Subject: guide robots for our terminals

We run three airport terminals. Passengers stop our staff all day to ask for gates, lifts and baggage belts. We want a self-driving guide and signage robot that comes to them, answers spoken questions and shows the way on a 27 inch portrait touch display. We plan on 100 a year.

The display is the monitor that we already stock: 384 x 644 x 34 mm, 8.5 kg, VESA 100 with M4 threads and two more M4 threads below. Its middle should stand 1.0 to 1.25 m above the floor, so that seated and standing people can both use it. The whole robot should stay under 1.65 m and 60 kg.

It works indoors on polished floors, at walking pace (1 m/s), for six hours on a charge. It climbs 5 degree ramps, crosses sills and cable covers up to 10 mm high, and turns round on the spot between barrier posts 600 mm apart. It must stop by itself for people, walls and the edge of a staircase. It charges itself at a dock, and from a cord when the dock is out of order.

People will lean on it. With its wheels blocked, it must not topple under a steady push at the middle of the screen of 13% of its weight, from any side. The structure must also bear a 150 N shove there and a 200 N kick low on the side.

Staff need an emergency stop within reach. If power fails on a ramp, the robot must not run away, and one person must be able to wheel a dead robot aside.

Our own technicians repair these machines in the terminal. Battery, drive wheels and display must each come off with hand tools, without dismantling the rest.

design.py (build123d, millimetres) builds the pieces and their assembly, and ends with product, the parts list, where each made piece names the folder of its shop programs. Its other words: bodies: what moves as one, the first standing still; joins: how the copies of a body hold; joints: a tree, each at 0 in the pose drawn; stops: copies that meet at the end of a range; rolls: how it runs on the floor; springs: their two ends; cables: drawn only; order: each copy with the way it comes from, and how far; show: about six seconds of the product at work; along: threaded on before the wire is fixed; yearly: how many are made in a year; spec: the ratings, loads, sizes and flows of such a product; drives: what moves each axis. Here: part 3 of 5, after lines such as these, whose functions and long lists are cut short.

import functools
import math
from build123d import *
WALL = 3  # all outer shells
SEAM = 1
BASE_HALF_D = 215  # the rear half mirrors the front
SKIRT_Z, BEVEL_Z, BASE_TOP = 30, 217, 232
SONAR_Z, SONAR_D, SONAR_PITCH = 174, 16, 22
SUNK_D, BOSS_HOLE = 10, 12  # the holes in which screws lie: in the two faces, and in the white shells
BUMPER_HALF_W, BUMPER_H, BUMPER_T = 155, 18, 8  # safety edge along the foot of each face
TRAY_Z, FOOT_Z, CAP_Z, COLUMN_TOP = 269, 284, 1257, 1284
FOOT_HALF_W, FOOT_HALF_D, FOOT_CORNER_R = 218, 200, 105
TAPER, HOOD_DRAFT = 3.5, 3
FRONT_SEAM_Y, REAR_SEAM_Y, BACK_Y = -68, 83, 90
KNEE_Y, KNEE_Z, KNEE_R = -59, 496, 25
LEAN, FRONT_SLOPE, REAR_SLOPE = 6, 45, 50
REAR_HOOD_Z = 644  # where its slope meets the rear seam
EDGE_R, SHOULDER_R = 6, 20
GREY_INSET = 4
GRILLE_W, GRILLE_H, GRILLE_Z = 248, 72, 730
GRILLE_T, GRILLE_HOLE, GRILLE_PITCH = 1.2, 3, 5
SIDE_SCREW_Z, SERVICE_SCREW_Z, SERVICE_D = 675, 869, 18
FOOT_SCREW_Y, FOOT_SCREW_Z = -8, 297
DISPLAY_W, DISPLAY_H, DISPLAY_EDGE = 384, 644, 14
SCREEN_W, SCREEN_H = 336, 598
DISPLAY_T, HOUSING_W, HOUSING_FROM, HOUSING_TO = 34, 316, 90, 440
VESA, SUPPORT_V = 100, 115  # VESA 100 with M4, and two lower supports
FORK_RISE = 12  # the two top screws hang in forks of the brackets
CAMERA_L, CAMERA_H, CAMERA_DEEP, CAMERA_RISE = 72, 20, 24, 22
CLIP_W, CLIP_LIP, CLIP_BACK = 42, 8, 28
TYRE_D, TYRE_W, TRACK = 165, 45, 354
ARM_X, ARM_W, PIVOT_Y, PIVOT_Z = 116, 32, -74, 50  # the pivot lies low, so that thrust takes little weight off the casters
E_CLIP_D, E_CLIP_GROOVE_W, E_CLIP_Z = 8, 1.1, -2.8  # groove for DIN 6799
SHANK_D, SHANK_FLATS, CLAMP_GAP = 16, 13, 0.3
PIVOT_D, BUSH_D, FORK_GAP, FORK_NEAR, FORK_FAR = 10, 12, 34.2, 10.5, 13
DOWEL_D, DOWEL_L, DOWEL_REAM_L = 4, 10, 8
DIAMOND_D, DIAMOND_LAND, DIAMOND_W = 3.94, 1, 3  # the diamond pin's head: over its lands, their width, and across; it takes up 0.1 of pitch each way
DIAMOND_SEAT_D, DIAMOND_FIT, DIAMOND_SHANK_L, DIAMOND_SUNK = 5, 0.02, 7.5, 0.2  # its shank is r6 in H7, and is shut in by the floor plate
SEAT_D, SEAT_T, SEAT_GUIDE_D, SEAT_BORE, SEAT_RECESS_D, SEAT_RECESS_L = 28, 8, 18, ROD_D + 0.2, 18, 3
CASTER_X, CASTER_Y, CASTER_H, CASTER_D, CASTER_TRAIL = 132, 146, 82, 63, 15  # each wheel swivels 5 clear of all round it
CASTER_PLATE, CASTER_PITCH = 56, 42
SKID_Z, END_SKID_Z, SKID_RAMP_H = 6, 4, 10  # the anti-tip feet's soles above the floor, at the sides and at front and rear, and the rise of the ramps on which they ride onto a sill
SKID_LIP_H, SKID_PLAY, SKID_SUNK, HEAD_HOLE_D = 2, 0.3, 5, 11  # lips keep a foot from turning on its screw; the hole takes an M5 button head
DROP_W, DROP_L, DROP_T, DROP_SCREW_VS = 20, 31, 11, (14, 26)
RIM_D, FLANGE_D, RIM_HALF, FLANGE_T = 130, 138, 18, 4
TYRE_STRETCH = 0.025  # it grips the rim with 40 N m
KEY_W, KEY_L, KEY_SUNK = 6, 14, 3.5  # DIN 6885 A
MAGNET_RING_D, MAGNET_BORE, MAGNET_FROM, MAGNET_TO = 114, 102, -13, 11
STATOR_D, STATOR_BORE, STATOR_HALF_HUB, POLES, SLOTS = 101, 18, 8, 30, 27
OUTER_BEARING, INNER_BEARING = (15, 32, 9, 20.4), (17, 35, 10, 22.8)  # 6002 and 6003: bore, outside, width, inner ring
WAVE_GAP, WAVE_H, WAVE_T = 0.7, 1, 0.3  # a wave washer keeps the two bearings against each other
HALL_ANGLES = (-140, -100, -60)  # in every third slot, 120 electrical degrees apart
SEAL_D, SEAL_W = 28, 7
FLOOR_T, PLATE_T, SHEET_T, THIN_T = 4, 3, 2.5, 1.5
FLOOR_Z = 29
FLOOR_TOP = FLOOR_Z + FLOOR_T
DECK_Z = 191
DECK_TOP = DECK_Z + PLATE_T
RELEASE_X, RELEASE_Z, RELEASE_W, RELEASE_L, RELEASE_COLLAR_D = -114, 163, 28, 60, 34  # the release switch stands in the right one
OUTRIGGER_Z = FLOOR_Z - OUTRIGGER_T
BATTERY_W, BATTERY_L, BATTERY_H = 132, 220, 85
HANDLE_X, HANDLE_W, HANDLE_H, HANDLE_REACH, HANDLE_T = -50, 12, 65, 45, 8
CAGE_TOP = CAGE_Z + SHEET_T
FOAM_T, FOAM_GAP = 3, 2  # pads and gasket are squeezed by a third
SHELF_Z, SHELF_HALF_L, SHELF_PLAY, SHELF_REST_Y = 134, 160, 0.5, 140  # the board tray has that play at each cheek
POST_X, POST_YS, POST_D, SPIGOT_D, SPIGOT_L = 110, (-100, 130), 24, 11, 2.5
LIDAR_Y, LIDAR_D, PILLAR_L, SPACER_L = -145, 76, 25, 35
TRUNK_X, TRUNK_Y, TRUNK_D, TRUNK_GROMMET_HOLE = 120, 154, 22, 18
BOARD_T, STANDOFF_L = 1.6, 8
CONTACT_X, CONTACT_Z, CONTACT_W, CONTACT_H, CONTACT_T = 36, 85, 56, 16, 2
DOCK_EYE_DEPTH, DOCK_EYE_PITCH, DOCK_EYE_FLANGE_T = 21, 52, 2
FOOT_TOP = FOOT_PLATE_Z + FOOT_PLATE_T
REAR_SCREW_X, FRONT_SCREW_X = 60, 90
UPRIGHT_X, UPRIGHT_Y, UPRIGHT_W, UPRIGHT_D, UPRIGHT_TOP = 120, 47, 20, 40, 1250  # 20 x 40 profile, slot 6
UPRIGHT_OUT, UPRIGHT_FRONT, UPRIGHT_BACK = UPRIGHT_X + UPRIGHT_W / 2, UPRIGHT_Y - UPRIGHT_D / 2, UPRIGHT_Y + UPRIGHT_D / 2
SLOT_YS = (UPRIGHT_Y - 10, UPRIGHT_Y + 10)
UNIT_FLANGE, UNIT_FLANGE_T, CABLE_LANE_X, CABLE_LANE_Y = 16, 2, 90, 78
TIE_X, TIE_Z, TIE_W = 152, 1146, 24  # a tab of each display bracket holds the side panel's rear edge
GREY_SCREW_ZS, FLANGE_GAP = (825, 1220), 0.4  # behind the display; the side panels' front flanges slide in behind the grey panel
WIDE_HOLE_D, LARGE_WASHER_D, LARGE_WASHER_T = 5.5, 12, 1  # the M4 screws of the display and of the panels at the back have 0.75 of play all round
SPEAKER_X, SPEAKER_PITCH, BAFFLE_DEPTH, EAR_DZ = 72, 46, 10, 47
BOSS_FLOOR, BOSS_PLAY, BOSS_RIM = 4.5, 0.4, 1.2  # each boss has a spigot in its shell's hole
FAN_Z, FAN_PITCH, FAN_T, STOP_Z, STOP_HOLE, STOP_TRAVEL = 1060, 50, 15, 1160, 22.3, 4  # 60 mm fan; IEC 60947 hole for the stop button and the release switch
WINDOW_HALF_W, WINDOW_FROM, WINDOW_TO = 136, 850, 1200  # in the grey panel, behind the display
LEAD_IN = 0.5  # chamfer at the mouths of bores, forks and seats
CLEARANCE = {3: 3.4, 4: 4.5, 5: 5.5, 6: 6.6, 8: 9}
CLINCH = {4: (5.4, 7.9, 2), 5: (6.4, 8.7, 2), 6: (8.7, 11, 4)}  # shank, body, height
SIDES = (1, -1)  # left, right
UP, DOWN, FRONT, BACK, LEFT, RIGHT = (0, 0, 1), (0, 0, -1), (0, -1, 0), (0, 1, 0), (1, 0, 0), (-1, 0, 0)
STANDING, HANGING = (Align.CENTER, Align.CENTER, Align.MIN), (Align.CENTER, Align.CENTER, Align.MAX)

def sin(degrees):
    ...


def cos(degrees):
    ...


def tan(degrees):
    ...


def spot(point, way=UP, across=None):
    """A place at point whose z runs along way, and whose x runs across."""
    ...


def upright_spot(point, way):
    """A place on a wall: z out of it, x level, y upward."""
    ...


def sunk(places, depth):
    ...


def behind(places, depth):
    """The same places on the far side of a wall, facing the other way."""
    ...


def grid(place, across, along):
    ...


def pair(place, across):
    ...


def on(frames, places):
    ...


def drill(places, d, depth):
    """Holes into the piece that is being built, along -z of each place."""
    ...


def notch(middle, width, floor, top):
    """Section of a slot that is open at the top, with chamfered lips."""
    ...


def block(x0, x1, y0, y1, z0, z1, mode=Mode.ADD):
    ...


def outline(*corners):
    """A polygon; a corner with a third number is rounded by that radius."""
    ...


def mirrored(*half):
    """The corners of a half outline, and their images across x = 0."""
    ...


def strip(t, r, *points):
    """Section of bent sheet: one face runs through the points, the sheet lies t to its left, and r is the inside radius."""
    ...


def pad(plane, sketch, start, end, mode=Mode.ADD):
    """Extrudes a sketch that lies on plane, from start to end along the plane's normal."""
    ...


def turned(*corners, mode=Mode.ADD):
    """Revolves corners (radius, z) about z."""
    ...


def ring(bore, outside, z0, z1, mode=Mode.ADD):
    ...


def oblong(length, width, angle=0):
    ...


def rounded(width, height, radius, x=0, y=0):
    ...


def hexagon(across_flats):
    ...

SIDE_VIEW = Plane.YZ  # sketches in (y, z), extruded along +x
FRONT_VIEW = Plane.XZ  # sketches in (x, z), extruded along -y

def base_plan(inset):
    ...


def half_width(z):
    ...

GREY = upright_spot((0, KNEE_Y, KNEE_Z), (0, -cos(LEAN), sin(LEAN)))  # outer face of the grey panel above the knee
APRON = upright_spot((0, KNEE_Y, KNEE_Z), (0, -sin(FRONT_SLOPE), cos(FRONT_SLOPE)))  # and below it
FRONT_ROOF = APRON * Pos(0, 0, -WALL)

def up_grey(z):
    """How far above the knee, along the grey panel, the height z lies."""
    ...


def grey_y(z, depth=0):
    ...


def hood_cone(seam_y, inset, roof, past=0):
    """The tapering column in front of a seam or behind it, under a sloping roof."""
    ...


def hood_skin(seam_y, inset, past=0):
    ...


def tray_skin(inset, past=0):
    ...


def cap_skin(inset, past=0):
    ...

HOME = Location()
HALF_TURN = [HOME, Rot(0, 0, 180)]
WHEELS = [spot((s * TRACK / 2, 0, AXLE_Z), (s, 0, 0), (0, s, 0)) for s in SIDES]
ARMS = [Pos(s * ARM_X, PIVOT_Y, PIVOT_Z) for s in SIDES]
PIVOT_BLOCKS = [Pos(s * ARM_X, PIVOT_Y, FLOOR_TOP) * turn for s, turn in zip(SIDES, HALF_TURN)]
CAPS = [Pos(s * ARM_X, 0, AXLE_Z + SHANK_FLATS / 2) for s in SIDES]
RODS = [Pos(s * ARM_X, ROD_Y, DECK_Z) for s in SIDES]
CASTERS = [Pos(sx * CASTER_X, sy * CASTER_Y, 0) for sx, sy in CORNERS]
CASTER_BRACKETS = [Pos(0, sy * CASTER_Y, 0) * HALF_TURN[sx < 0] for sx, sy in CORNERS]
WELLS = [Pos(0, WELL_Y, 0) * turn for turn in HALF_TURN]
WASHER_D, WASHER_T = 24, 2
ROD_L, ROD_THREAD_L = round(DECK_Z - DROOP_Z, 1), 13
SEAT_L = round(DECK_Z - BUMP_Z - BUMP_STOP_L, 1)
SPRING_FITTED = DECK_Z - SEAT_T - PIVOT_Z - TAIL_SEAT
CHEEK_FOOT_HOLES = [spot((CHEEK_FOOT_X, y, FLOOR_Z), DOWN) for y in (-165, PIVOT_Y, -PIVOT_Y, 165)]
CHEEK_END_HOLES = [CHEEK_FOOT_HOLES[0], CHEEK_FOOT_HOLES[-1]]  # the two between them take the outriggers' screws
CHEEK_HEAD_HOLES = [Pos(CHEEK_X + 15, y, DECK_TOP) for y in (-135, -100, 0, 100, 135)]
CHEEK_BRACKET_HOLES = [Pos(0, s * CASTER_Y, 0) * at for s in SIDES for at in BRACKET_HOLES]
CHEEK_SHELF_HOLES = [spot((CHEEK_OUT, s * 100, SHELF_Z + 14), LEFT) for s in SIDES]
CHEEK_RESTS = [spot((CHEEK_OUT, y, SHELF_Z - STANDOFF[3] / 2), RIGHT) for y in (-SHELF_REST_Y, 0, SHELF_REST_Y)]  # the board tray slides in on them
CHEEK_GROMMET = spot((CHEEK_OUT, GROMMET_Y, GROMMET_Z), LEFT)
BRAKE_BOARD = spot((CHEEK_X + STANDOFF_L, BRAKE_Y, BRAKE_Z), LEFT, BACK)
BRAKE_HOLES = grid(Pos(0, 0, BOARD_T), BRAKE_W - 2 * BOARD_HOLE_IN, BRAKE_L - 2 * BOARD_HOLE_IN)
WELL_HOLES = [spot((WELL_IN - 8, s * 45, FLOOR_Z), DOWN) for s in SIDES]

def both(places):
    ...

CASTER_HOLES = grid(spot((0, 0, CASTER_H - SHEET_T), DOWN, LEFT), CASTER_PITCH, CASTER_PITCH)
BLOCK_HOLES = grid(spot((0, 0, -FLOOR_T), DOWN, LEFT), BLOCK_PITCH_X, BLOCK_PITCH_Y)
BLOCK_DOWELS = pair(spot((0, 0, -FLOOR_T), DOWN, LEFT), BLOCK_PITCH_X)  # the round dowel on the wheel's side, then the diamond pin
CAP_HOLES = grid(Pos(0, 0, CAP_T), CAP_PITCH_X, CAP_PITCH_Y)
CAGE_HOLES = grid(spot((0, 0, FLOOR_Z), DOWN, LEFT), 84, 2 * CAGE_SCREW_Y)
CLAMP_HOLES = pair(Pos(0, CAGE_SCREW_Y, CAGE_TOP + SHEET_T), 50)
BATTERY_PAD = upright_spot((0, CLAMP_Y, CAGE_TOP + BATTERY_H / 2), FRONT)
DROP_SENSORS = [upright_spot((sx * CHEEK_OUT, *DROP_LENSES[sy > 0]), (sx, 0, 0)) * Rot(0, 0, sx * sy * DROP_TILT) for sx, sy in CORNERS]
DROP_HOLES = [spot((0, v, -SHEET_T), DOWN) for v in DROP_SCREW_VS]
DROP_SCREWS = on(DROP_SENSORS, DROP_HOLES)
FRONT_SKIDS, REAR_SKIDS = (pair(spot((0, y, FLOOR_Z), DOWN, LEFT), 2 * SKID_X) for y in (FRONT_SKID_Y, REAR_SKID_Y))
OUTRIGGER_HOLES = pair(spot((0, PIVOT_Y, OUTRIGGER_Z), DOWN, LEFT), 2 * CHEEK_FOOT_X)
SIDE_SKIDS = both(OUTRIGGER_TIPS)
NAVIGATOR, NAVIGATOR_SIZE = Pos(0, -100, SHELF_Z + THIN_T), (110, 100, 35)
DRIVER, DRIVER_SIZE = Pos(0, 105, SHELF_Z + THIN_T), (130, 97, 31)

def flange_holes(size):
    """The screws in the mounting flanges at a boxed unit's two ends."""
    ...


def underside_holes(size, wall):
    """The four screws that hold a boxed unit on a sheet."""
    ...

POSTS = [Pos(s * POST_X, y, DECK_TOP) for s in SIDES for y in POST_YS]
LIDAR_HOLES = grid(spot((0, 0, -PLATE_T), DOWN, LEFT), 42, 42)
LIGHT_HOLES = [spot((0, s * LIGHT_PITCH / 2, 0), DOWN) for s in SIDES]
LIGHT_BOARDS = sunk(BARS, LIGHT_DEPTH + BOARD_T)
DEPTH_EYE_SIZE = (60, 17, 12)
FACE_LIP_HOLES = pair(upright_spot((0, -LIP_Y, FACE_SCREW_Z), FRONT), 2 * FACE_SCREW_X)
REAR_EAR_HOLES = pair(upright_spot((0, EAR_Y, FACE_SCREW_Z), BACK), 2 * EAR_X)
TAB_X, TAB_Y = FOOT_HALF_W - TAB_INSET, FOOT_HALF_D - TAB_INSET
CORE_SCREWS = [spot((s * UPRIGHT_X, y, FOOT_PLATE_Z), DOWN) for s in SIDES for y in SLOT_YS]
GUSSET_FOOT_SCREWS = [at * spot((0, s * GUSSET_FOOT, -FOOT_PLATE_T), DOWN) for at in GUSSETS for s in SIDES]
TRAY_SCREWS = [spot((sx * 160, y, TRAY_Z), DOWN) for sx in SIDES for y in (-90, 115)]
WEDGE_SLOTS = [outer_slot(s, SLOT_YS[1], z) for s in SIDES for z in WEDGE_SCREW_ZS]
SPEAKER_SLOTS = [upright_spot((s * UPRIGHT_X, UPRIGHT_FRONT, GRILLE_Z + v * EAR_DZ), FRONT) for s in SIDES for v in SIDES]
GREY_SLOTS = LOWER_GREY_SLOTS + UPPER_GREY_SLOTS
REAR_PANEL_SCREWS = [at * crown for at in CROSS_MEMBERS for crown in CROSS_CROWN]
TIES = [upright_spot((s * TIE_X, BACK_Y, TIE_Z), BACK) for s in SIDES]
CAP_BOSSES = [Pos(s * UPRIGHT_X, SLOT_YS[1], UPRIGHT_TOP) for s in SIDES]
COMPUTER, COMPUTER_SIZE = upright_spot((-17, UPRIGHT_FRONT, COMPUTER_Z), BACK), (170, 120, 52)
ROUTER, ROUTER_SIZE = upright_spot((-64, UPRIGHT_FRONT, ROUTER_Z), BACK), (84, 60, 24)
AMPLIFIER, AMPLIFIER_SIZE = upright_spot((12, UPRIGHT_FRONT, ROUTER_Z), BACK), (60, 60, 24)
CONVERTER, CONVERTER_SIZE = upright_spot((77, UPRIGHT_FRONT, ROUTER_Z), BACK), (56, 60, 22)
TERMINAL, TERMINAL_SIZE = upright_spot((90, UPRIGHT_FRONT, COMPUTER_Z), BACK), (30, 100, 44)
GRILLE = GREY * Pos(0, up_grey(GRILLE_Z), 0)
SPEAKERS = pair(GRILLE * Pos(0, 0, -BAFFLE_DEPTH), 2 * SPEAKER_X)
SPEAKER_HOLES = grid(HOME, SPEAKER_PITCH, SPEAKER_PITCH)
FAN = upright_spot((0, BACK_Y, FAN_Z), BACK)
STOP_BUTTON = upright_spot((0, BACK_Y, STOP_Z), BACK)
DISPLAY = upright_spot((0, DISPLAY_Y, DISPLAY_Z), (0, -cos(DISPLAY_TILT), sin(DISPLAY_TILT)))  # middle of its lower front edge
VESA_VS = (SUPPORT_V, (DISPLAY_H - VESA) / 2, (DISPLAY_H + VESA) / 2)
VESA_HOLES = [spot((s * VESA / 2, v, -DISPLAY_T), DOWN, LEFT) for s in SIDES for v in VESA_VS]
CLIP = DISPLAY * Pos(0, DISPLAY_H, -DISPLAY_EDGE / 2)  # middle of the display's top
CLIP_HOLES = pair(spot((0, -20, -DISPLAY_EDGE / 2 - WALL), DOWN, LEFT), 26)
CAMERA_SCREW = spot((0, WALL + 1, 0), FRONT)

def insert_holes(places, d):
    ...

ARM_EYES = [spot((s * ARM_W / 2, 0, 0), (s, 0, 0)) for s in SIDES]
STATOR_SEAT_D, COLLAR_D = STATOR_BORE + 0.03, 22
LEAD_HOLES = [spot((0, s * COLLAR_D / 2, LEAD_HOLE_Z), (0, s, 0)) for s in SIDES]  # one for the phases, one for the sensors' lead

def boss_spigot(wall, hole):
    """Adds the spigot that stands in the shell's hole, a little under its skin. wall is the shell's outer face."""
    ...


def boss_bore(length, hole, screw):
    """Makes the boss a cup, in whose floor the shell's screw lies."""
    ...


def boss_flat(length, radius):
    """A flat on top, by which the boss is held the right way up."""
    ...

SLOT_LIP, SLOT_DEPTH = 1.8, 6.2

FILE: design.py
def make_left_display_bracket():
    """A wedge: the web stands plumb on the upright, the flange leans with the display. The display hangs by its top screw in the fork while the others go in."""
    low, high, web_out = VESA_VS[0] - 20, VESA_VS[2] + FORK_RISE, UPRIGHT_OUT + SHEET_T
    tip, root = VESA / 2 - 12, web_out - 24
    back = Plane(DISPLAY).offset(-DISPLAY_T)
    along = Plane(back.origin, x_dir=LEFT, z_dir=back.y_dir)  # sketches in (x, depth behind the display)
    with BuildPart() as bracket:
        pad(along, strip(SHEET_T, SHEET_T, (tip, 0), (web_out, 0), (web_out, 120)), low, high)
        block(0, 2 * web_out, UPRIGHT_BACK, 200, 0, COLUMN_TOP, Mode.SUBTRACT)
        for v0, v1 in zip(VESA_VS, VESA_VS[1:]):
            pad(back, outline((tip - 1, v0 + 16), (root, v0 + 22, 8), (root, v1 - 22, 8), (tip - 1, v1 - 16)), -SHEET_T, 0, Mode.SUBTRACT)
        tab = strip(SHEET_T, SHEET_T, (TIE_X + 7, BACK_Y - WALL), (UPRIGHT_OUT, BACK_Y - WALL), (UPRIGHT_OUT, UPRIGHT_BACK - 5))
        pad(Plane.XY, tab, TIE_Z - TIE_W / 2, TIE_Z + TIE_W / 2)
        pad(back, notch(VESA / 2, WIDE_HOLE_D, VESA_VS[2] - 2, high), -SHEET_T, 0, Mode.SUBTRACT)
        drill([DISPLAY * at for at in sunk(VESA_HOLES[:2], -SHEET_T)], WIDE_HOLE_D, SHEET_T)
        drill(sunk(TIES[:1], WALL), CLINCH[4][0], SHEET_T)
        drill(sunk(WEDGE_SLOTS[:2], -SHEET_T), CLEARANCE[5], SHEET_T)
    return bracket.part


def make_right_display_bracket():
    with BuildPart() as bracket:
        add(make_left_display_bracket().mirror(Plane.YZ))
    return bracket.part


# ================================================================ shells of the column
def make_foot_tray():
    with BuildPart() as tray:
        add(tray_skin(0))
        add(tray_skin(WALL, 5), mode=Mode.SUBTRACT)
        for at, d in foot_tray_holes():
            drill([at], d, WALL)
    return tray.part


def foot_tray_holes():
    holes = [(at, POST_D + 1) for at in behind(POSTS, DECK_TOP - TRAY_Z)] + [(spot((TRUNK_X, TRUNK_Y, TRAY_Z), DOWN), TRUNK_D)]
    return holes + [(at, 13) for at in sunk(CORE_SCREWS + GUSSET_FOOT_SCREWS, -WALL)] + [(at, CLEARANCE[4]) for at in TRAY_SCREWS]


def hood(seam_y, top):
    add(hood_skin(seam_y, 0))
    add(hood_skin(seam_y, WALL, 10), mode=Mode.SUBTRACT)
    way = math.copysign(1, seam_y)
    block(-2 * FOOT_HALF_W, 2 * FOOT_HALF_W, seam_y + way * SEAM, way * 2 * FOOT_HALF_D, FOOT_Z + SEAM, top, Mode.INTERSECT)


def make_front_hood():
    with BuildPart() as shell:
        hood(FRONT_SEAM_Y, KNEE_Z - 16)
    return shell.part


def rear_hood_holes():
    """Two screw holes, and rows of holes that let the cooling air in."""
    wall = upright_spot((0, FOOT_HALF_D, FOOT_Z), (0, cos(TAPER), sin(TAPER)))
    vents = [(wall * Pos(14 * k, 70 + 14 * row, 1), 7) for row in range(5) for k in range(-5, 6)]
    return [(at, BOSS_HOLE) for at in pair(wall * Pos(0, (FOOT_SCREW_Z - FOOT_Z) / cos(TAPER), 1), 2 * REAR_SCREW_X)] + vents


def make_rear_hood():
    with BuildPart() as shell:
        hood(REAR_SEAM_Y, REAR_HOOD_Z - 2)
        for d in (BOSS_HOLE, 7):
            drill([at for at, size in rear_hood_holes() if size == d], d, 8)
    return shell.part


def make_left_side_panel():
    outside = Plane((FOOT_HALF_W, 0, FOOT_Z), x_dir=BACK, z_dir=(cos(TAPER), 0, sin(TAPER)))  # sketches in (y, up the panel)

    def at(y, z):
        return y, (z - FOOT_Z) / cos(TAPER)

    low, top, flange_z = FOOT_Z + SEAM, CAP_Z - SEAM, KNEE_Z + 14
    front = [at(grey_y(z, WALL + FLANGE_GAP), z) for z in (flange_z, top - 2)]
    edge = Vector(*front[1]) - Vector(*front[0])
    bend_foot, bend_head = (tuple(Vector(*p) + Vector(edge.Y, -edge.X).normalized() * EDGE_R)[:2] for p in front)
    knee_z, rear_z = KNEE_Z - WALL / 2, REAR_HOOD_Z + 2
    knee_y = grey_y(knee_z, WALL + FLANGE_GAP)
    flat = outline(at(FRONT_SEAM_Y, low), at(REAR_SEAM_Y, low), at(REAR_SEAM_Y, rear_z), at(BACK_Y - EDGE_R, rear_z), at(BACK_Y - EDGE_R, top),
                   (bend_head[0], at(0, top)[1]), bend_head, bend_foot, (bend_foot[0], bend_foot[1] - 1), at(grey_y(flange_z - 1, WALL + FLANGE_GAP), flange_z - 1),
                   (*at(knee_y, knee_z), KNEE_R), at(FRONT_SEAM_Y, knee_z + (FRONT_SEAM_Y - knee_y) * tan(FRONT_SLOPE)))
    with BuildPart() as panel:
        pad(outside, flat, -WALL, 0)
        along_front = (outside.x_dir * edge.X + outside.y_dir * edge.Y).normalized()
        front_edge = Plane(outside.from_local_coords(front[0]), x_dir=outside.z_dir, z_dir=along_front)
        pad(front_edge, strip(WALL, WALL, (-20, 0), (0, 0), (0, 10)), 0, edge.length)
        rear_edge = Plane(outside.from_local_coords((BACK_Y, 0)), x_dir=outside.z_dir, z_dir=outside.y_dir)
        pad(rear_edge, strip(WALL, WALL, (0, -10), (0, 0), (-20, 0)), at(0, rear_z)[1], at(0, top)[1])
        for y, z, d in ((FOOT_SCREW_Y, FOOT_SCREW_Z, BOSS_HOLE), (SLOT_YS[0], SIDE_SCREW_Z, BOSS_HOLE), (SLOT_YS[0], SERVICE_SCREW_Z, SERVICE_D)):
            drill([outside.location * Pos(*at(y, z), 0)], d, WALL)
        drill(TIES[:1], WIDE_HOLE_D, WALL)
    return panel.part


def make_right_side_panel():
    with BuildPart() as panel:
        add(make_left_side_panel().mirror(Plane.YZ))
    return panel.part


def make_grey_panel():
    straight = KNEE_R * tan((90 - LEAN - FRONT_SLOPE) / 2) + 1  # from the knee to where the flats begin
    top, top_half = up_grey(CAP_Z - SEAM), half_width(CAP_Z) - GREY_INSET
    joint = Plane((APRON * Pos(0, -straight, 0)).position, z_dir=Plane(APRON).y_dir)
    with BuildPart() as apron:  # the front hood's roof, less a white margin
        extrude(hood_cone(FRONT_SEAM_Y, GREY_INSET, Plane(FRONT_ROOF)).faces().filter_by(Plane(FRONT_ROOF))[0], WALL)
        split(bisect_by=joint, keep=Keep.BOTTOM)
    half = apron.faces().filter_by(joint)[0].bounding_box().max.X
    with BuildPart() as panel:
        head = (GREY * Pos(0, top, 0)).position
        pad(SIDE_VIEW, strip(WALL, KNEE_R, (head.Y, head.Z), (KNEE_Y, KNEE_Z), (joint.origin.Y, joint.origin.Z)), -half, half)
        pad(Plane(GREY), outline(*mirrored((half + 1, -40), (half + 1, straight), (half, straight), (top_half, top + 1))), -20, 40, Mode.INTERSECT)
        add(apron.part)
        pad(Plane(GRILLE), oblong(GRILLE_W, GRILLE_H), -WALL, 0, Mode.SUBTRACT)
        window = rounded(2 * WINDOW_HALF_W, up_grey(WINDOW_TO) - up_grey(WINDOW_FROM), 5, 0, up_grey((WINDOW_FROM + WINDOW_TO) / 2))
        pad(Plane(GREY), window, -WALL, 0, Mode.SUBTRACT)
        drill([GREY * Pos(at.position.X, up_grey(at.position.Z), 0) for at in GREY_SLOTS], BOSS_HOLE, WALL)
    return panel.part


def make_rear_panel():
    edges = [(half_width(z) - 20 - SEAM, z, 2) for z in (REAR_HOOD_Z - 4, CAP_Z - SEAM)]
    with BuildPart() as panel:
        pad(FRONT_VIEW, outline(*mirrored(*edges)), -BACK_Y, WALL - BACK_Y)
        drill(REAR_PANEL_SCREWS, WIDE_HOLE_D, WALL)
        drill(grid(FAN, FAN_PITCH, FAN_PITCH), CLEARANCE[4], WALL)
        drill([STOP_BUTTON], STOP_HOLE, WALL)
        for k, length in enumerate((30, 44, 52, 54, 52, 44, 30)):
            pad(Plane(FAN * Pos(0, 7.5 * (k - 3), 0)), oblong(length, 4), -WALL, 0, Mode.SUBTRACT)
    return panel.part


def top_cap_holes():
    return [(at, BOSS_HOLE) for at in sunk(CAP_BOSSES, UPRIGHT_TOP - COLUMN_TOP)]


def make_top_cap():
    with BuildPart() as cap:
        add(cap_skin(0))
        add(cap_skin(WALL, 5), mode=Mode.SUBTRACT)
        for at, d in top_cap_holes():
            drill([at], d, WALL + 1)
    return cap.part


def leaning_boss(length, radius, lean=TAPER):
    """Starts the piece that is being built as a boss whose end leans with its panel."""
    Cylinder(radius, length + 2, align=STANDING)
    split(bisect_by=Plane((0, 0, length), z_dir=(0, sin(lean), cos(lean))), keep=Keep.BOTTOM)
    boss_flat(length, radius)


def boss_length(z, start):
    return half_width(z) - WALL / cos(TAPER) - start


def panel_boss(length, hole, screw, lean=TAPER):
    with BuildPart() as boss:
        leaning_boss(length, hole / 2 + 3, lean)
        boss_spigot(Pos(0, 0, length + WALL / cos(lean)) * Rot(-lean, 0, 0), hole)
        boss_bore(length, hole, screw)
    return boss.part


def make_side_boss():
    return panel_boss(boss_length(SIDE_SCREW_Z, UPRIGHT_OUT), BOSS_HOLE, 5)


def make_service_boss():
    return panel_boss(boss_length(SERVICE_SCREW_Z, UPRIGHT_OUT), SERVICE_D, 5)


def make_foot_boss():
    return panel_boss(boss_length(FOOT_SCREW_Z, TAB_X), BOSS_HOLE, 4)


def make_lower_grey_boss():
    return panel_boss(UPRIGHT_FRONT - grey_y(GREY_SCREW_ZS[0], WALL), BOSS_HOLE, 5, LEAN)


def make_upper_grey_boss():
    return panel_boss(UPRIGHT_FRONT - grey_y(GREY_SCREW_ZS[1], WALL), BOSS_HOLE, 5, LEAN)


def make_hood_boss():
    with BuildPart() as boss:
        leaning_boss(boss_length(FOOT_SCREW_Z, TAB_X), 9)
        insert_holes([spot((0, 0, 0), DOWN)], 4)
    return boss.part


def make_cap_boss():
    length = COLUMN_TOP - WALL - UPRIGHT_TOP
    with BuildPart() as boss:
        Cylinder(BOSS_HOLE / 2 + 3, length, align=STANDING)
        boss_spigot(Pos(0, 0, length + WALL), BOSS_HOLE)
        boss_bore(length, BOSS_HOLE, 5)
    return boss.part


# ================================================================ speakers and camera
NOSE_W, NOSE_H = GRILLE_W - 0.8, GRILLE_H - 0.8
NOSE_RIM, GRILLE_BOND = 3, 0.5  # an elastic bond line lets the nylon rim grow under the steel grille
PIP_L, PIP_PITCH = 8, 80  # four pips on the rim set its thickness and keep the grille flush


def make_speaker_box():
    front, shoulder = Plane(GRILLE), WALL + FOAM_GAP
    screws = [at * hole for at in SPEAKERS for hole in SPEAKER_HOLES]
    with BuildPart() as room:
        pad(front, oblong(GRILLE_W + 6, GRILLE_H + 6), -90, -BAFFLE_DEPTH - WALL)
        split(bisect_by=FRONT_VIEW.offset(WALL - UPRIGHT_FRONT), keep=Keep.TOP)
        drill(screws, 7, 12)
    with BuildPart() as box:
        pad(front, oblong(GRILLE_W + 12, GRILLE_H + 12), -90, -shoulder)
        split(bisect_by=FRONT_VIEW.offset(-UPRIGHT_FRONT), keep=Keep.TOP)
        pad(front, oblong(NOSE_W, NOSE_H), -shoulder, -GRILLE_T - GRILLE_BOND)
        with Locations(*sunk(grid(GRILLE, PIP_PITCH, NOSE_H - NOSE_RIM), GRILLE_T)):
            Box(PIP_L, NOSE_RIM, GRILLE_BOND, align=HANGING)
        for s in SIDES:
            pad(FRONT_VIEW, rounded(UPRIGHT_W - 1, 2 * EAR_DZ + 18, 5, s * UPRIGHT_X, GRILLE_Z), -UPRIGHT_FRONT, BOSS_FLOOR - UPRIGHT_FRONT)
        pad(front, oblong(NOSE_W - 2 * NOSE_RIM, NOSE_H - 2 * NOSE_RIM), -BAFFLE_DEPTH, 0, Mode.SUBTRACT)
        add(room.part, mode=Mode.SUBTRACT)
        drill(SPEAKERS, 50, WALL + 1)
        drill(SPEAKERS, 3, 70)  # for the leads, which are sealed in
        drill(screws, 2.3, 10)
        drill(sunk(SPEAKER_SLOTS, -BOSS_FLOOR), CLEARANCE[5], BOSS_FLOOR)
    return box.part


def make_speaker_gasket():
    with BuildPart() as gasket:
        pad(Plane.XY, oblong(GRILLE_W + 12, GRILLE_H + 12), 0, FOAM_T)
        pad(Plane.XY, oblong(GRILLE_W, GRILLE_H), 0, FOAM_T, Mode.SUBTRACT)
    return gasket.part


def grille_rows():
    """Staggered rows of holes, as (x of the first, y, count)."""
    radius, rise = NOSE_H / 2 - 4.5, GRILLE_PITCH * sin(60)
    rows = []
    for k in range(-int(radius / rise), int(radius / rise) + 1):
        reach = (NOSE_W - NOSE_H) / 2 + math.sqrt(radius**2 - (k * rise) ** 2)
        shift = k % 2 / 2
        last = int(reach / GRILLE_PITCH - shift) + shift
        rows.append((-last * GRILLE_PITCH, k * rise, round(2 * last) + 1))
    return rows


def make_grille():
    holes = [Wire.make_circle(GRILLE_HOLE / 2, Plane.XY.shift_origin((x + k * GRILLE_PITCH, y, 0))) for x, y, count in grille_rows() for k in range(count)]
    with BuildPart() as grille:
        extrude(Face(oblong(NOSE_W, NOSE_H).wire(), holes), GRILLE_T, dir=DOWN)
    return grille.part


def make_camera_mount():
    half, neck = DISPLAY_EDGE / 2, CAMERA_RISE - CAMERA_H / 2
    with BuildPart() as mount:
        clip = outline((-CLIP_LIP, half + 0.3), (0, half + 0.3), (0, -half), (-CLIP_BACK, -half), (-CLIP_BACK, -half - WALL), (WALL, -half - WALL, 2),
                       (WALL, half + WALL, 2), (-CLIP_LIP, half + WALL, 1))
        pad(SIDE_VIEW, clip, -CLIP_W / 2, CLIP_W / 2)
        with Locations(spot((0, 1, 0), BACK)):
            Cylinder(7, neck - 1, align=STANDING)
        drill([spot((0, 0, 0), FRONT)], 8.4, WALL + 1)
        drill([CAMERA_SCREW], CLEARANCE[4], neck)
        drill(CLIP_HOLES, CLEARANCE[3], WALL)
    return mount.part


# ================================================================ standard parts
@functools.cache
def button_screw(d, length):
    """ISO 7380."""
    head, high, key = {3: 5.7, 4: 7.6, 5: 9.5, 6: 10.5}[d] / 2, 0.55 * d, {3: 2, 4: 2.5, 5: 3, 6: 4}[d]
    with BuildPart() as screw:
        with BuildSketch(Plane.XZ):
            with BuildLine():
                Polyline((0.45 * head, high), (0, high), (0, -length), (0.38 * d, -length), (d / 2, 0.12 * d - length), (d / 2, 0), (head, 0), (head, 0.15 * high))
                RadiusArc((head, 0.15 * high), (0.45 * head, high), -1.1 * head)
            make_face()
        revolve(axis=Axis.Z)
        pad(Plane.XY, hexagon(0.9 * key), 0.4 * high, high, Mode.SUBTRACT)
    return screw.part


@functools.cache
def cap_screw(d, length):
    """ISO 4762."""
    head, key = {5: 8.5, 8: 13}[d] / 2, {5: 4, 8: 6}[d]
    with BuildPart() as screw:
        turned((0, d), (0, -length), (d / 2 - 0.6, -length), (d / 2, 0.6 - length), (d / 2, 0), (head, 0), (head, 0.9 * d), (0.9 * head, d))
        pad(Plane.XY, hexagon(key), 0.45 * d, d, Mode.SUBTRACT)
    return screw.part


@functools.cache
def tapping_screw():
    with BuildPart() as screw:
        turned((0, 2.4), (0, -9.5), (0.3, -9.5), (1.45, -7.2), (1.45, 0), (2.75, 0), (2.75, 1.4), (1.8, 2.4))
    return screw.part


SHOULDER_L, SHOULDER_THREAD = 45, 13


def make_shoulder_screw():
    """ISO 7379; z = 0 is the end of its shoulder."""
    shoulder = PIVOT_D / 2 - 0.02
    with BuildPart() as screw:
        turned((0, SHOULDER_L + 7), (0, -SHOULDER_THREAD), (3.3, -SHOULDER_THREAD), (4, 0.7 - SHOULDER_THREAD), (4, 0), (shoulder - 0.3, 0), (shoulder, 0.3),
               (shoulder, SHOULDER_L), (8, SHOULDER_L), (8, SHOULDER_L + 6.3), (7.3, SHOULDER_L + 7))
        pad(Plane.XY, hexagon(5), SHOULDER_L + 3, SHOULDER_L + 7, Mode.SUBTRACT)
    return screw.part


@functools.cache
def nut(d, across_flats, high, collar=0):
    with BuildPart() as piece:
        pad(Plane.XY, hexagon(across_flats), 0, high)
        if collar:
            turned((0, high), (0.47 * across_flats, high), (0.4 * across_flats, high + collar), (0, high + collar))
        drill([Pos(0, 0, high + collar)], d, high + collar)
    return piece.part


@functools.cache
def tube(bore, outside, z0, z1):
    """Washers, inserts, standoffs and the rings of bearings."""
    with BuildPart() as piece:
        ring(bore, outside, z0, z1)
    return piece.part


@functools.cache
def clinch_nut(d):
    shank, body, high = CLINCH[d]
    with BuildPart() as piece:
        turned((d / 2, -0.9), (shank / 2, -0.9), (shank / 2, 0), (body / 2, 0), (body / 2, high), (d / 2, high))
    return piece.part


def insert(d):
    return tube(d, d + 1, -2 * d, 0)


def make_stud():
    """Self-clinching, with a ribbed neck."""
    with BuildPart() as stud:
        turned((0, 0), (2.12, 0), (2.12, CONTACT_T - 0.3), (2, CONTACT_T), (2, 15.5), (1.55, 16), (0, 16))
    return stud.part


@functools.cache
def spacer(length):
    with BuildPart() as piece:
        pad(Plane.XY, hexagon(7), 0, length)
        Cylinder(2, 6, align=HANGING)
        drill([Pos(0, 0, length)], 4, 10)
    return piece.part


def make_t_nut():
    with BuildPart() as piece:
        pad(FRONT_VIEW, outline(*mirrored((2.9, -0.8), (2.9, -SLOT_LIP), (5, -SLOT_LIP), (5, -3.4), (3.1, -5.4))), -8, 8)
        with Locations((0, 5.3, 1.5 - SLOT_DEPTH)):
            Sphere(1.5)  # sprung, so that the nut stays where it is set
        drill([HOME], 5, SLOT_DEPTH)
    return piece.part


def make_dowel():
    """ISO 2338."""
    radius = DOWEL_D / 2
    with BuildPart() as dowel:
        turned((0, 0), (radius - 0.4, 0), (radius, 0.4), (radius, DOWEL_L - 0.4), (radius - 0.4, DOWEL_L), (0, DOWEL_L))
    return dowel.part


def make_diamond_pin():
    """Its head stands in the floor plate and bears on two lands only, square to the line to the round dowel."""
    tip = math.sqrt(DIAMOND_D**2 - DIAMOND_LAND**2) / 2 * DIAMOND_W / (DIAMOND_W - DIAMOND_LAND)  # where two flats would meet
    head, shank, end = DIAMOND_D / 2, (DIAMOND_SEAT_D + DIAMOND_FIT) / 2, FLOOR_T + DIAMOND_SHANK_L
    with BuildPart() as pin:
        turned((0, 0), (head - LEAD_IN, 0), (head, LEAD_IN), (head, FLOOR_T), (shank, FLOOR_T), (shank, end - LEAD_IN), (shank - LEAD_IN, end), (0, end))
        with BuildSketch():
            Circle(DOWEL_D)
            Polygon((DIAMOND_W / 2, 0), (0, tip), (-DIAMOND_W / 2, 0), (0, -tip), mode=Mode.SUBTRACT)
        extrude(amount=FLOOR_T, mode=Mode.SUBTRACT)
    return pin.part


def make_e_clip():
    """DIN 6799."""
    with BuildPart() as clip:
        ring(E_CLIP_D, 2 * E_CLIP_D, 0, 1)
        block(0, E_CLIP_D, -3.5, 3.5, 0, 1, Mode.SUBTRACT)
    return clip.part


def make_wave_washer():
    """At its free height."""
    rise, reach = WAVE_H - WAVE_T, COLLAR_D / 2
    with BuildPart() as washer:
        pad(FRONT_VIEW, strip(WAVE_T, 5, (-12, 0), (-6, rise), (0, 0), (6, rise), (12, 0)), -reach - 1, reach + 1)
        ring(INNER_BEARING[0] + 0.3, COLLAR_D, 0, WAVE_H, Mode.INTERSECT)
    return washer.part


def make_pivot_bush():
    with BuildPart() as bush:
        turned((PIVOT_D / 2 + 0.01, -10), (BUSH_D / 2 + 0.035, -10), (BUSH_D / 2 + 0.035, 0), (9, 0), (9, 1), (PIVOT_D / 2 + 0.01, 1))
    return bush.part


def grommet(hole, bore, panel):
    groove = hole / 2
    with BuildPart() as piece:
        turned((bore / 2, 1.5), (groove + 2, 1.5, 0.5), (groove + 2, 0), (groove, 0), (groove, -panel), (groove + 0.6, -panel), (groove - 0.5, -panel - 2), (bore / 2, -panel - 2))
    return piece.part


def large_washer():
    """ISO 7093 M4."""
    return tube(4.3, LARGE_WASHER_D, 0, LARGE_WASHER_T)


def make_thumb_screw():
    """DIN 464 M4 x 8."""
    with BuildPart() as screw:
        turned((0, 9.5), (0, -8), (1.5, -8), (2, -7.5), (2, 0), (4, 0), (4, 6), (8, 6, 0.4), (8, 9.5, 0.4))
    return screw.part


LUG_T, LUG_L, LUG_BARREL_Z = 0.8, 14, 2.2


def make_ring_lug():
    with BuildPart() as lug:
        pad(Plane.XY, oblong(12, 8, 90).moved(Pos(0, -2)), 0, LUG_T)
        with Locations(spot((0, -LUG_L, LUG_BARREL_Z), FRONT)):
            Cylinder(2.1, 8, align=HANGING)
        drill([Pos(0, 0, LUG_T)], 4.3, LUG_T)
    return lug.part


def make_cable_clip():
    lane = BACK_Y - WALL - SHEET_T - CABLE_LANE_Y
    with BuildPart() as clip:
        pad(Plane.XY, rounded(12, 12, 1), 0, 2.4)
        with Locations(spot((0, 0, lane), FRONT)):
            Cylinder(4.8, 8)
            Cylinder(3.6, 8, mode=Mode.SUBTRACT)
        block(-1, 1, -4, 4, lane, 2 * lane, Mode.SUBTRACT)
    return clip.part


def bearing_inner(size):
    return tube(size[0], size[3], 0, size[2])


def bearing_outer(size):
    return tube(size[3] + 0.1, size[1], 0, size[2])


# ================================================================ bought units: running gear
def make_tyre():
    rim, tread, half, pocket = RIM_D / 2 * (1 - TYRE_STRETCH), TYRE_D / 2, TYRE_W / 2, FLANGE_D / 2 + 0.3
    side = [(rim, RIM_HALF), (pocket, RIM_HALF), (pocket, half), (tread, half, 10), (tread, 8), (tread - 2, 7.5), (tread - 2, 5.5), (tread, 5)]
    with BuildPart() as tyre:
        turned(*side, *((r, -z, *radius) for r, z, *radius in reversed(side)))
    return tyre.part


STACK_FROM, STACK_TO = MAGNET_FROM + 2, MAGNET_TO - 2
HALL_SENSORS = [Rot(0, 0, angle) * Pos(STATOR_D / 2 - 1, 0, STACK_FROM) for angle in HALL_ANGLES]
HALL_BOARD_Z = STACK_FROM - 3.7  # over the winding's end turns


@functools.cache
def make_stator_core():
    with BuildPart() as core:
        with BuildSketch(Plane.XY.offset(STACK_FROM)):
            Circle(STATOR_D / 2)
            tooth_gap = outline((30, -1), (47.5, -3.2), (48.5, -1), (52, -1), (52, 1), (48.5, 1), (47.5, 3.2), (30, 1))
            with PolarLocations(0, SLOTS, start_angle=180 / SLOTS):
                add(tooth_gap, mode=Mode.SUBTRACT)
            Circle(STATOR_BORE / 2, mode=Mode.SUBTRACT)
            Rectangle(KEY_W + 0.03, STATOR_BORE / 2 + KEY_W - KEY_SUNK + 0.3, align=(Align.CENTER, Align.MAX), mode=Mode.SUBTRACT)
        extrude(amount=STACK_TO - STACK_FROM)
        drill([Pos(0, 0, STACK_TO), Pos(0, 0, -STATOR_HALF_HUB)], 52, STACK_TO - STATOR_HALF_HUB)
        drill([Pos(0, 0, -STATOR_HALF_HUB)], 52, 5)
        with Locations(*HALL_SENSORS):
            Box(2.2, 4.2, 8, mode=Mode.SUBTRACT)
    return core.part


def make_stator_winding():
    with BuildPart() as coil:
        pad(SIDE_VIEW, rounded(7.6, STACK_TO - STACK_FROM + 7, 3, 0, (STACK_FROM + STACK_TO) / 2), 31, 46)
        block(30, 47, -2.6, 2.6, STACK_FROM, STACK_TO, Mode.SUBTRACT)
    with BuildPart() as winding, PolarLocations(0, SLOTS):
        add(coil.part)
    return winding.part


def make_hall_board():
    """Its three sensors stand in notches of the teeth, and face the magnets."""
    first, sweep = HALL_ANGLES[0] - 5, HALL_ANGLES[-1] - HALL_ANGLES[0] + 10
    with BuildPart() as board:
        section = outline((27.5, HALL_BOARD_Z - 0.8), (STATOR_D / 2, HALL_BOARD_Z - 0.8), (STATOR_D / 2, HALL_BOARD_Z), (27.5, HALL_BOARD_Z))
        revolve(Rot(0, 0, first) * (Plane.XZ * section), Axis.Z, sweep)
        with Locations(*HALL_SENSORS):
            Box(1.5, 4, 8)
    return board.part


def make_magnet_ring():
    with BuildPart() as rotor:
        with BuildSketch(Plane.XY.offset(MAGNET_FROM)):
            Circle(MAGNET_RING_D / 2)
            Circle(MAGNET_BORE / 2, mode=Mode.SUBTRACT)
            with PolarLocations(MAGNET_BORE / 2, POLES):
                Rectangle(6, 1, mode=Mode.SUBTRACT)
        extrude(amount=MAGNET_TO - MAGNET_FROM)
    return rotor.part


def make_encoder_board():
    with BuildPart() as board:
        ring(26, 54, -14.5, -13)
        with Locations((0, 0, -13)), PolarLocations(20, 3):
            Cylinder(2.5, 13 - STATOR_HALF_HUB, align=STANDING)
    return board.part


def make_shaft_seal():
    shaft, seat = SHANK_D / 2 - 0.3, SEAL_D / 2 + 0.1  # lip and rim as they are sold, before they are fitted
    with BuildPart() as seal:
        turned((shaft + 1, 0), (seat, 0), (seat, SEAL_W), (seat - 1.5, SEAL_W), (seat - 1.5, 1.5), (shaft + 2.5, 1.5), (shaft + 2, 5.5), (shaft + 0.5, 5.5), (shaft, 4.5))
    return seal.part


CASTER_AXLE = spot((0, CASTER_TRAIL, CASTER_D / 2), LEFT)


def make_caster_plate():
    under = CASTER_H - SHEET_T
    with BuildPart() as plate:
        pad(Plane.XY, rounded(CASTER_PLATE, CASTER_PLATE, 6), under, CASTER_H)
        turned((0, under), (20, under), (20, 73), (5, 73), (5, 67.9), (8, 67.9), (8, 66), (0, 66))
        drill(CASTER_HOLES, CLEARANCE[5], SHEET_T)
    return plate.part


def make_caster_fork():
    with BuildPart() as fork:
        ring(10.1, 40, 68, 72.9)
        leg = outline((-14, 70), (-14, 60, 10), (CASTER_TRAIL - 5, CASTER_D / 2 - 8, 7), (CASTER_TRAIL + 10, CASTER_D / 2 - 8, 7), (CASTER_TRAIL + 2, 56, 10), (14, 70))
        for s in SIDES:
            pad(SIDE_VIEW, leg, s * 13.25 - 1.25, s * 13.25 + 1.25)
        with Locations(CASTER_AXLE):
            Cylinder(3, 32)
    return fork.part

def make_caster_wheel():
    tread = CASTER_D / 2
    side = [(3.05, 11.8), (8, 11.8), (10, 6), (tread - 10, 6), (tread - 8, 10), (tread, 10, 6)]
    with BuildPart() as wheel:
        turned(*side, *((r, -z, *radius) for r, z, *radius in reversed(side)))
    return wheel.part


# ================================================================ bought units: electrics
def sockets_on(unit, size, side, height, **across):
    """Mouths of the sockets on one end of a boxed unit."""
    return {name: unit * spot((x, side * (size[1] / 2 + 5), height), (0, side, 0), LEFT) for name, x in across.items()}


NAVIGATOR_SOCKETS = (sockets_on(NAVIGATOR, NAVIGATOR_SIZE, -1, 24, depth=36, floor=-36)
                     | sockets_on(NAVIGATOR, NAVIGATOR_SIZE, 1, 24, lidar=-46, power=-30, dock=-14, serial=10, ethernet=38))
DRIVER_SOCKETS = sockets_on(DRIVER, DRIVER_SIZE, -1, 20, left=50, right=-50, power=24, can=-2)
COMPUTER_SOCKETS = (sockets_on(COMPUTER, COMPUTER_SIZE, -1, 30, power=-62, ethernet=-30) | sockets_on(COMPUTER, COMPUTER_SIZE, 1, 12, audio=-10, router=74)
                    | sockets_on(COMPUTER, COMPUTER_SIZE, 1, 42, video=12, touch=36))
ROUTER_SOCKETS = sockets_on(ROUTER, ROUTER_SIZE, -1, 12, computer=0, power=-28) | sockets_on(ROUTER, ROUTER_SIZE, 1, 12, left=-25, right=25)
AMPLIFIER_SOCKETS = sockets_on(AMPLIFIER, AMPLIFIER_SIZE, -1, 12, audio=-3, power=-20) | sockets_on(AMPLIFIER, AMPLIFIER_SIZE, 1, 12, left=-15, right=15)
TERMINAL_SOCKETS = (sockets_on(TERMINAL, TERMINAL_SIZE, -1, 30, trunk=-7, computer=7) | sockets_on(TERMINAL, TERMINAL_SIZE, 1, 12, amplifier=7, converter=-7)
                    | sockets_on(TERMINAL, TERMINAL_SIZE, 1, 24, router=7))
CONVERTER_SOCKETS = sockets_on(CONVERTER, CONVERTER_SIZE, -1, 12, power=-20) | sockets_on(CONVERTER, CONVERTER_SIZE, 1, 12, display=14, fan=-11.5)
DISPLAY_SOCKETS = {name: DISPLAY * spot((x, HOUSING_FROM - 5, -depth), FRONT, LEFT) for name, x, depth in (("video", -120, 28), ("touch", -96, 22), ("power", 15, 26))}
DISPLAY_SOCKETS["camera"] = DISPLAY * spot((0, HOUSING_TO + 5, -25), BACK, LEFT)
BATTERY = Pos(0, 0, CAGE_TOP)
BATTERY_SOCKET = BATTERY * spot((48, BATTERY_L / 2 + 5, BATTERY_H - 14), BACK, LEFT)


def add_sockets(unit, mouths):
    with Locations(*(unit.inverse() * at for at in mouths)):
        Box(11, 8, 6, align=HANGING)


def boxed_unit(unit, size, sockets, fins=0, flanged=False):
    width, length, high = size
    with BuildPart() as case:
        pad(Plane.XY, rounded(width, length, 3), 0, high)
        for k in range(fins):
            x = (k - (fins - 1) / 2) * (width - 20) / (fins - 1)
            block(x - 2.5, x + 2.5, 8 - length / 2, length / 2 - 8, high - 5, high, Mode.SUBTRACT)
        add_sockets(unit, sockets.values())
        if flanged:
            pad(Plane.XY, rounded(width, length + 2 * UNIT_FLANGE, 3), 0, UNIT_FLANGE_T)
            drill(flange_holes(size), CLEARANCE[4], UNIT_FLANGE_T)
        else:
            drill(underside_holes(size, 0), 4, 9)
    return case.part


def make_battery():
    with BuildPart() as pack:
        Box(BATTERY_W, BATTERY_L, BATTERY_H, align=STANDING)
        fillet(pack.edges(), 4)
        end, middle = BATTERY_L / 2, BATTERY_H / 2
        handle = rounded(2 * HANDLE_REACH, HANDLE_H, 10, end, middle) - rounded(2 * (HANDLE_REACH - HANDLE_T), HANDLE_H - 2 * HANDLE_T, 4, end, middle)
        pad(SIDE_VIEW, handle, HANDLE_X - HANDLE_W / 2, HANDLE_X + HANDLE_W / 2)
        add_sockets(BATTERY, [BATTERY_SOCKET])
    return pack.part


def make_lidar():
    with BuildPart() as lidar:
        turned((0, 0), (LIDAR_D / 2, 0), (LIDAR_D / 2, 16, 2), (LIDAR_D / 2 - 3, 16), (LIDAR_D / 2 - 4, 39, 6), (0, 39))
        block(-5, 5, 17, 23, -5, 0)
        drill(sunk(LIDAR_HOLES, PLATE_T), 3, 7)
    return lidar.part


def make_drop_sensor():
    with BuildPart() as sensor:
        pad(Plane.XY, rounded(DROP_W, DROP_L, 2, 0, DROP_L / 2), 0, DROP_T)
        drill([spot((0, 0, DROP_T / 2), FRONT)], 7, 2)
        drill(sunk(DROP_HOLES, SHEET_T), 3, 7)
    return sensor.part


SONAR_BACK = 18


def make_sonar():
    with BuildPart() as sonar:
        pad(Plane.XY, oblong(SONAR_PITCH + SONAR_D + 2, SONAR_D + 2), -SONAR_BACK, -7)
        with Locations(*pair(Pos(0, 0, -7), SONAR_PITCH)):
            Cylinder(SONAR_D / 2, 6.5, align=STANDING)
        drill(pair(HOME, SONAR_PITCH), SONAR_D - 4, 5)
    return sonar.part


def make_depth_camera():
    width, high, deep = DEPTH_EYE_SIZE
    with BuildPart() as camera:
        pad(Plane.XY, rounded(width, high, 3), -deep, 0)
        drill([Pos(x, 0, 0) for x in (-18, 0, 18)], 10, 1.5)
        drill(behind(pair(HOME, 36), deep), 3, 6)
    return camera.part


def camera_module():
    pad(Plane.XY, rounded(26, 26, 2), 0, 10)
    Cylinder(7, 15, align=STANDING)


def make_floor_camera():
    with BuildPart() as camera:
        camera_module()
        drill(behind(pair(HOME, 18), 0), 3, 6)
    return camera.part


def make_dock_camera():
    with BuildPart() as camera:
        camera_module()
        pad(Plane.XY, oblong(DOCK_EYE_PITCH + 10, 10), 0, DOCK_EYE_FLANGE_T)
        drill(behind(pair(HOME, DOCK_EYE_PITCH), 0), CLEARANCE[3], DOCK_EYE_FLANGE_T)
    return camera.part


def make_bumper_strip():
    """It switches in its first 2 mm and gives 4 more, which stop the robot from the 0.1 m/s at which it passes close to things. Harder knocks go into the face's rib."""
    with BuildPart() as bumper:
        pad(Plane.XY, base_plan(-BUMPER_T), SKIRT_Z, SKIRT_Z + BUMPER_H)
        fillet(bumper.edges().filter_by(Axis.Z, reverse=True), BUMPER_T - 2)
        pad(Plane.XY, base_plan(0), SKIRT_Z, SKIRT_Z + BUMPER_H, Mode.SUBTRACT)
        block(-BUMPER_HALF_W, BUMPER_HALF_W, -2 * BASE_HALF_D, 0, 0, DECK_Z, Mode.INTERSECT)
    return bumper.part


def make_power_switch():
    with BuildPart() as switch:
        turned((0, 3), (8, 3, 0.5), (8, 2), (11.5, 2, 1), (11.5, 0), (10, 0), (10, -14), (8, -14), (8, -24), (0, -24))
    return switch.part


def make_release_switch():
    """It goes through its ear from inside, knob first."""
    with BuildPart() as switch:
        pad(Plane.XY, rounded(RELEASE_W, RELEASE_W, 3), -PLATE_T - RELEASE_L, -PLATE_T)
        turned((0, -PLATE_T), (11, -PLATE_T), (11, 6), (10, 7), (0, 7))
        pad(Plane.XY, rounded(3, 5.6, 0.5, 0, -10), -PLATE_T, -0.5)
        pad(Plane.XY, oblong(19, 6, 90), 7, 20)
    return switch.part


def make_charge_socket():
    with BuildPart() as socket:
        turned((0, -6), (6, -6), (6, 3), (9.5, 3, 1), (9.5, 0), (8, 0), (8, -12), (6, -12), (6, -18), (0, -18))
    return socket.part


STOP_BACK = 48


def make_stop_switch():
    with BuildPart() as switch:
        turned((0, -8), (6.1, -8), (6.1, 8), (15, 8, 1), (15, 2), (25, 1.5), (25, 0), (11, 0), (11, -16), (10, -16), (10, -STOP_BACK), (0, -STOP_BACK))
    return switch.part


def make_stop_mushroom():
    under = 8 + STOP_TRAVEL
    with BuildPart() as mushroom:
        turned((0, -3), (6, -3), (6, under), (20, under, 1), (20, under + 10, 6), (0, under + 12))
    return mushroom.part


def make_fan():
    with BuildPart() as fan:
        pad(Plane.XY, rounded(60, 60, 4), -FAN_T, 0)
        drill([HOME], 57, FAN_T)
        with Locations((0, 0, -FAN_T / 2)):
            Cylinder(12, 13)
            with PolarLocations(19, 7):
                Box(16, 13, 1, rotation=(40, 0, 0))
        block(-29.5, 29.5, -1.5, 1.5, -FAN_T, 1.5 - FAN_T)
        drill(grid(HOME, FAN_PITCH, FAN_PITCH), 4.3, FAN_T)
    return fan.part


SPEAKER_BACK = 28


def make_speaker():
    with BuildPart() as speaker:
        pad(Plane.XY, rounded(56, 56, 6), 0, 2)
        turned((0, 0), (24.5, 0), (24.5, -4), (16, -16), (19, -16), (19, -SPEAKER_BACK), (0, -SPEAKER_BACK))
        turned((0, 2), (23, 2), (8, -8), (0, -5), mode=Mode.SUBTRACT)
        drill(sunk(SPEAKER_HOLES, -2), 3.2, 2)
    return speaker.part


def make_antenna():
    with BuildPart() as antenna:
        pad(Plane.XY, rounded(16, 80, 2), 0, 1)
        block(-2, 2, -40, -34, 0, 3)
    return antenna.part


# ================================================================ bought units: display and camera
POWER_LAMP = Pos(-181, 55, 0)
CAMERA_THREAD = spot((0, -CAMERA_H / 2, 0), FRONT)
CLIP_THREADS = [DISPLAY.inverse() * CLIP * at for at in sunk(CLIP_HOLES, WALL)]


def make_display_case():
    with BuildPart() as case:
        pad(Plane.XY, rounded(DISPLAY_W, DISPLAY_H, 4, 0, DISPLAY_H / 2), -DISPLAY_EDGE, 0)
        fillet(case.edges().group_by(Axis.Z)[-1], 1.5)
        pad(Plane.XY, rounded(HOUSING_W, HOUSING_TO - HOUSING_FROM, 12, 0, (HOUSING_FROM + HOUSING_TO) / 2), -DISPLAY_T, -DISPLAY_EDGE)
        block(-SCREEN_W / 2, SCREEN_W / 2, (DISPLAY_H - SCREEN_H) / 2, (DISPLAY_H + SCREEN_H) / 2, -3, 0, Mode.SUBTRACT)
        drill([POWER_LAMP], 4, 2)
        add_sockets(DISPLAY, DISPLAY_SOCKETS.values())
        drill(VESA_HOLES, 4, 10)
        drill(CLIP_THREADS, 3, 7)
    return case.part


def make_display_screen():
    with BuildPart() as screen:
        block(-SCREEN_W / 2, SCREEN_W / 2, (DISPLAY_H - SCREEN_H) / 2, (DISPLAY_H + SCREEN_H) / 2, -3, 0)
    return screen.part


def make_display_lamp():
    with BuildPart() as lamp:
        Cylinder(2, 2, align=HANGING)
    return lamp.part


def make_camera():
    with BuildPart() as camera:
        pad(Plane.XY, oblong(CAMERA_L, CAMERA_H), -CAMERA_DEEP / 2, CAMERA_DEEP / 2)
        fillet(camera.edges().filter_by(Axis.Z, reverse=True), 4)
        front = Pos(0, 0, CAMERA_DEEP / 2)
        drill([front], 11, 1.5)
        drill([front], 6, 3)
        drill(pair(front, 40), 2, 2)
        drill(pair(front, 54), 1.5, 2)  # the outer microphones
        drill([CAMERA_THREAD], 4, 9)
    return camera.part


# ================================================================ every copy's place; left before right, front before rear
BRACKET_SCREWS, SHELF_SCREWS, WELL_SCREWS = both(CHEEK_BRACKET_HOLES), both(CHEEK_SHELF_HOLES), on(WELLS, WELL_HOLES)
CASTER_SCREWS = on(CASTERS, CASTER_HOLES)
BRAKE_BOARDS = both([BRAKE_BOARD])
BRAKE_SCREWS = on(BRAKE_BOARDS, BRAKE_HOLES)
LIGHT_SCREWS = on(LIGHT_BOARDS, LIGHT_HOLES)
VESA_WASHERS = sunk(on([DISPLAY], VESA_HOLES), -SHEET_T)
POST_ENDS = behind(POSTS, PLATE_T) + sunk(POSTS, DECK_TOP - FOOT_TOP)

PLACES = {
    "Floor plate": [HOME],
    "Lip nut": behind(FACE_LIP_HOLES + REAR_EAR_HOLES, FLOOR_T),
    "Front anti-tip foot": FRONT_SKIDS,
    "Rear anti-tip foot": REAR_SKIDS,
    "Side anti-tip foot": SIDE_SKIDS,
    "Front foot screw, thread lock": sunk(FRONT_SKIDS, END_SKID_Z + SKID_SUNK - FLOOR_Z),
    "Rear foot screw, thread lock": sunk(REAR_SKIDS, END_SKID_Z + SKID_SUNK - FLOOR_Z),
    "Side foot screw, thread lock": sunk(SIDE_SKIDS, SKID_Z + SKID_SUNK - OUTRIGGER_Z),
    "Outrigger": HALF_TURN,
    "Outrigger screw": both(OUTRIGGER_HOLES),
    "Cheek": HALF_TURN,
    "Cheek nut": both(behind(CHEEK_FOOT_HOLES, FLOOR_T + SHEET_T) + behind(CHEEK_HEAD_HOLES, PLATE_T + SHEET_T)),
    "Cheek foot screw": both(CHEEK_END_HOLES),
    "Cheek head screw": both(CHEEK_HEAD_HOLES),
    "Grommet": both([CHEEK_GROMMET]),
    "Cheek standoff": sunk(BRAKE_SCREWS, BOARD_T + STANDOFF_L),
    "Brake board": BRAKE_BOARDS,
    "Brake board screw": BRAKE_SCREWS,
    "Caster bracket": CASTER_BRACKETS,
    "Bracket nut": behind(BRACKET_SCREWS, 2 * SHEET_T),
    "Bracket screw": BRACKET_SCREWS,
    "Caster plate": CASTERS,
    "Caster fork": CASTERS,
    "Caster wheel": on(CASTERS, [CASTER_AXLE]),
    "Caster nut": behind(CASTER_SCREWS, 2 * SHEET_T),
    "Caster screw": CASTER_SCREWS,
    "Battery cage": [HOME],
    "Cage standoff": sunk(CAGE_HOLES, CAGE_TOP - FLOOR_Z),
    "Cage screw": CAGE_HOLES,
    "Battery": [BATTERY],
    "Battery clamp": HALF_TURN,
    "Battery pad": both([BATTERY_PAD]),
    "Cage nut": behind(both(CLAMP_HOLES), 2 * SHEET_T),
    "Thumb screw": both(CLAMP_HOLES),
    "Board tray": [HOME],
    "Tray rest": both(CHEEK_RESTS),
    "Tray nut": behind(SHELF_SCREWS, SHEET_T + SHELF_PLAY + THIN_T),
    "Tray screw": SHELF_SCREWS,
    "Navigation computer": [NAVIGATOR],
    "Servo driver": [DRIVER],
    "Base unit screw": on([NAVIGATOR], underside_holes(NAVIGATOR_SIZE, THIN_T)) + on([DRIVER], underside_holes(DRIVER_SIZE, THIN_T)),
    "Drop sensor": DROP_SENSORS,
    "Drop sensor screw": DROP_SCREWS,
    "Wheel well": WELLS,
    "Well insert": sunk(WELL_SCREWS, FLOOR_T),
    "Well screw": WELL_SCREWS,
    # suspension
    "Pivot block": PIVOT_BLOCKS,
    "Pivot block screw": on(PIVOT_BLOCKS, BLOCK_HOLES),
    "Pivot block dowel": on(PIVOT_BLOCKS, behind(BLOCK_DOWELS[:1], 0)),
    "Pivot block diamond pin": on(PIVOT_BLOCKS, behind(BLOCK_DOWELS[1:], DIAMOND_SUNK)),
    "Swing arm": ARMS,
    "Pivot bush": on(ARMS, ARM_EYES),
    "Shoulder screw": on(PIVOT_BLOCKS, [spot((FORK_GAP / 2, 0, PIVOT_Z - FLOOR_TOP), RIGHT)]),
    "Shaft cap": CAPS,
    "Shaft cap screw": on(CAPS, CAP_HOLES),
    "Guide rod": RODS,
    "Guide rod clip": sunk(RODS, -E_CLIP_Z),
    "Guide rod nut": sunk(RODS, -PLATE_T),
    "Spring seat": RODS,
    "Spring": sunk(RODS, SEAT_T + SPRING_FITTED),
    "Bump stop": sunk(RODS, SEAT_L),
    "Droop washer": behind(RODS, ROD_L),
    "Droop nut": behind(RODS, ROD_L + WASHER_T),
    # hub motors
    "Motor shaft": WHEELS,
    "Shaft liner": WHEELS,
    "Lead bush": on(WHEELS, LEAD_HOLES),
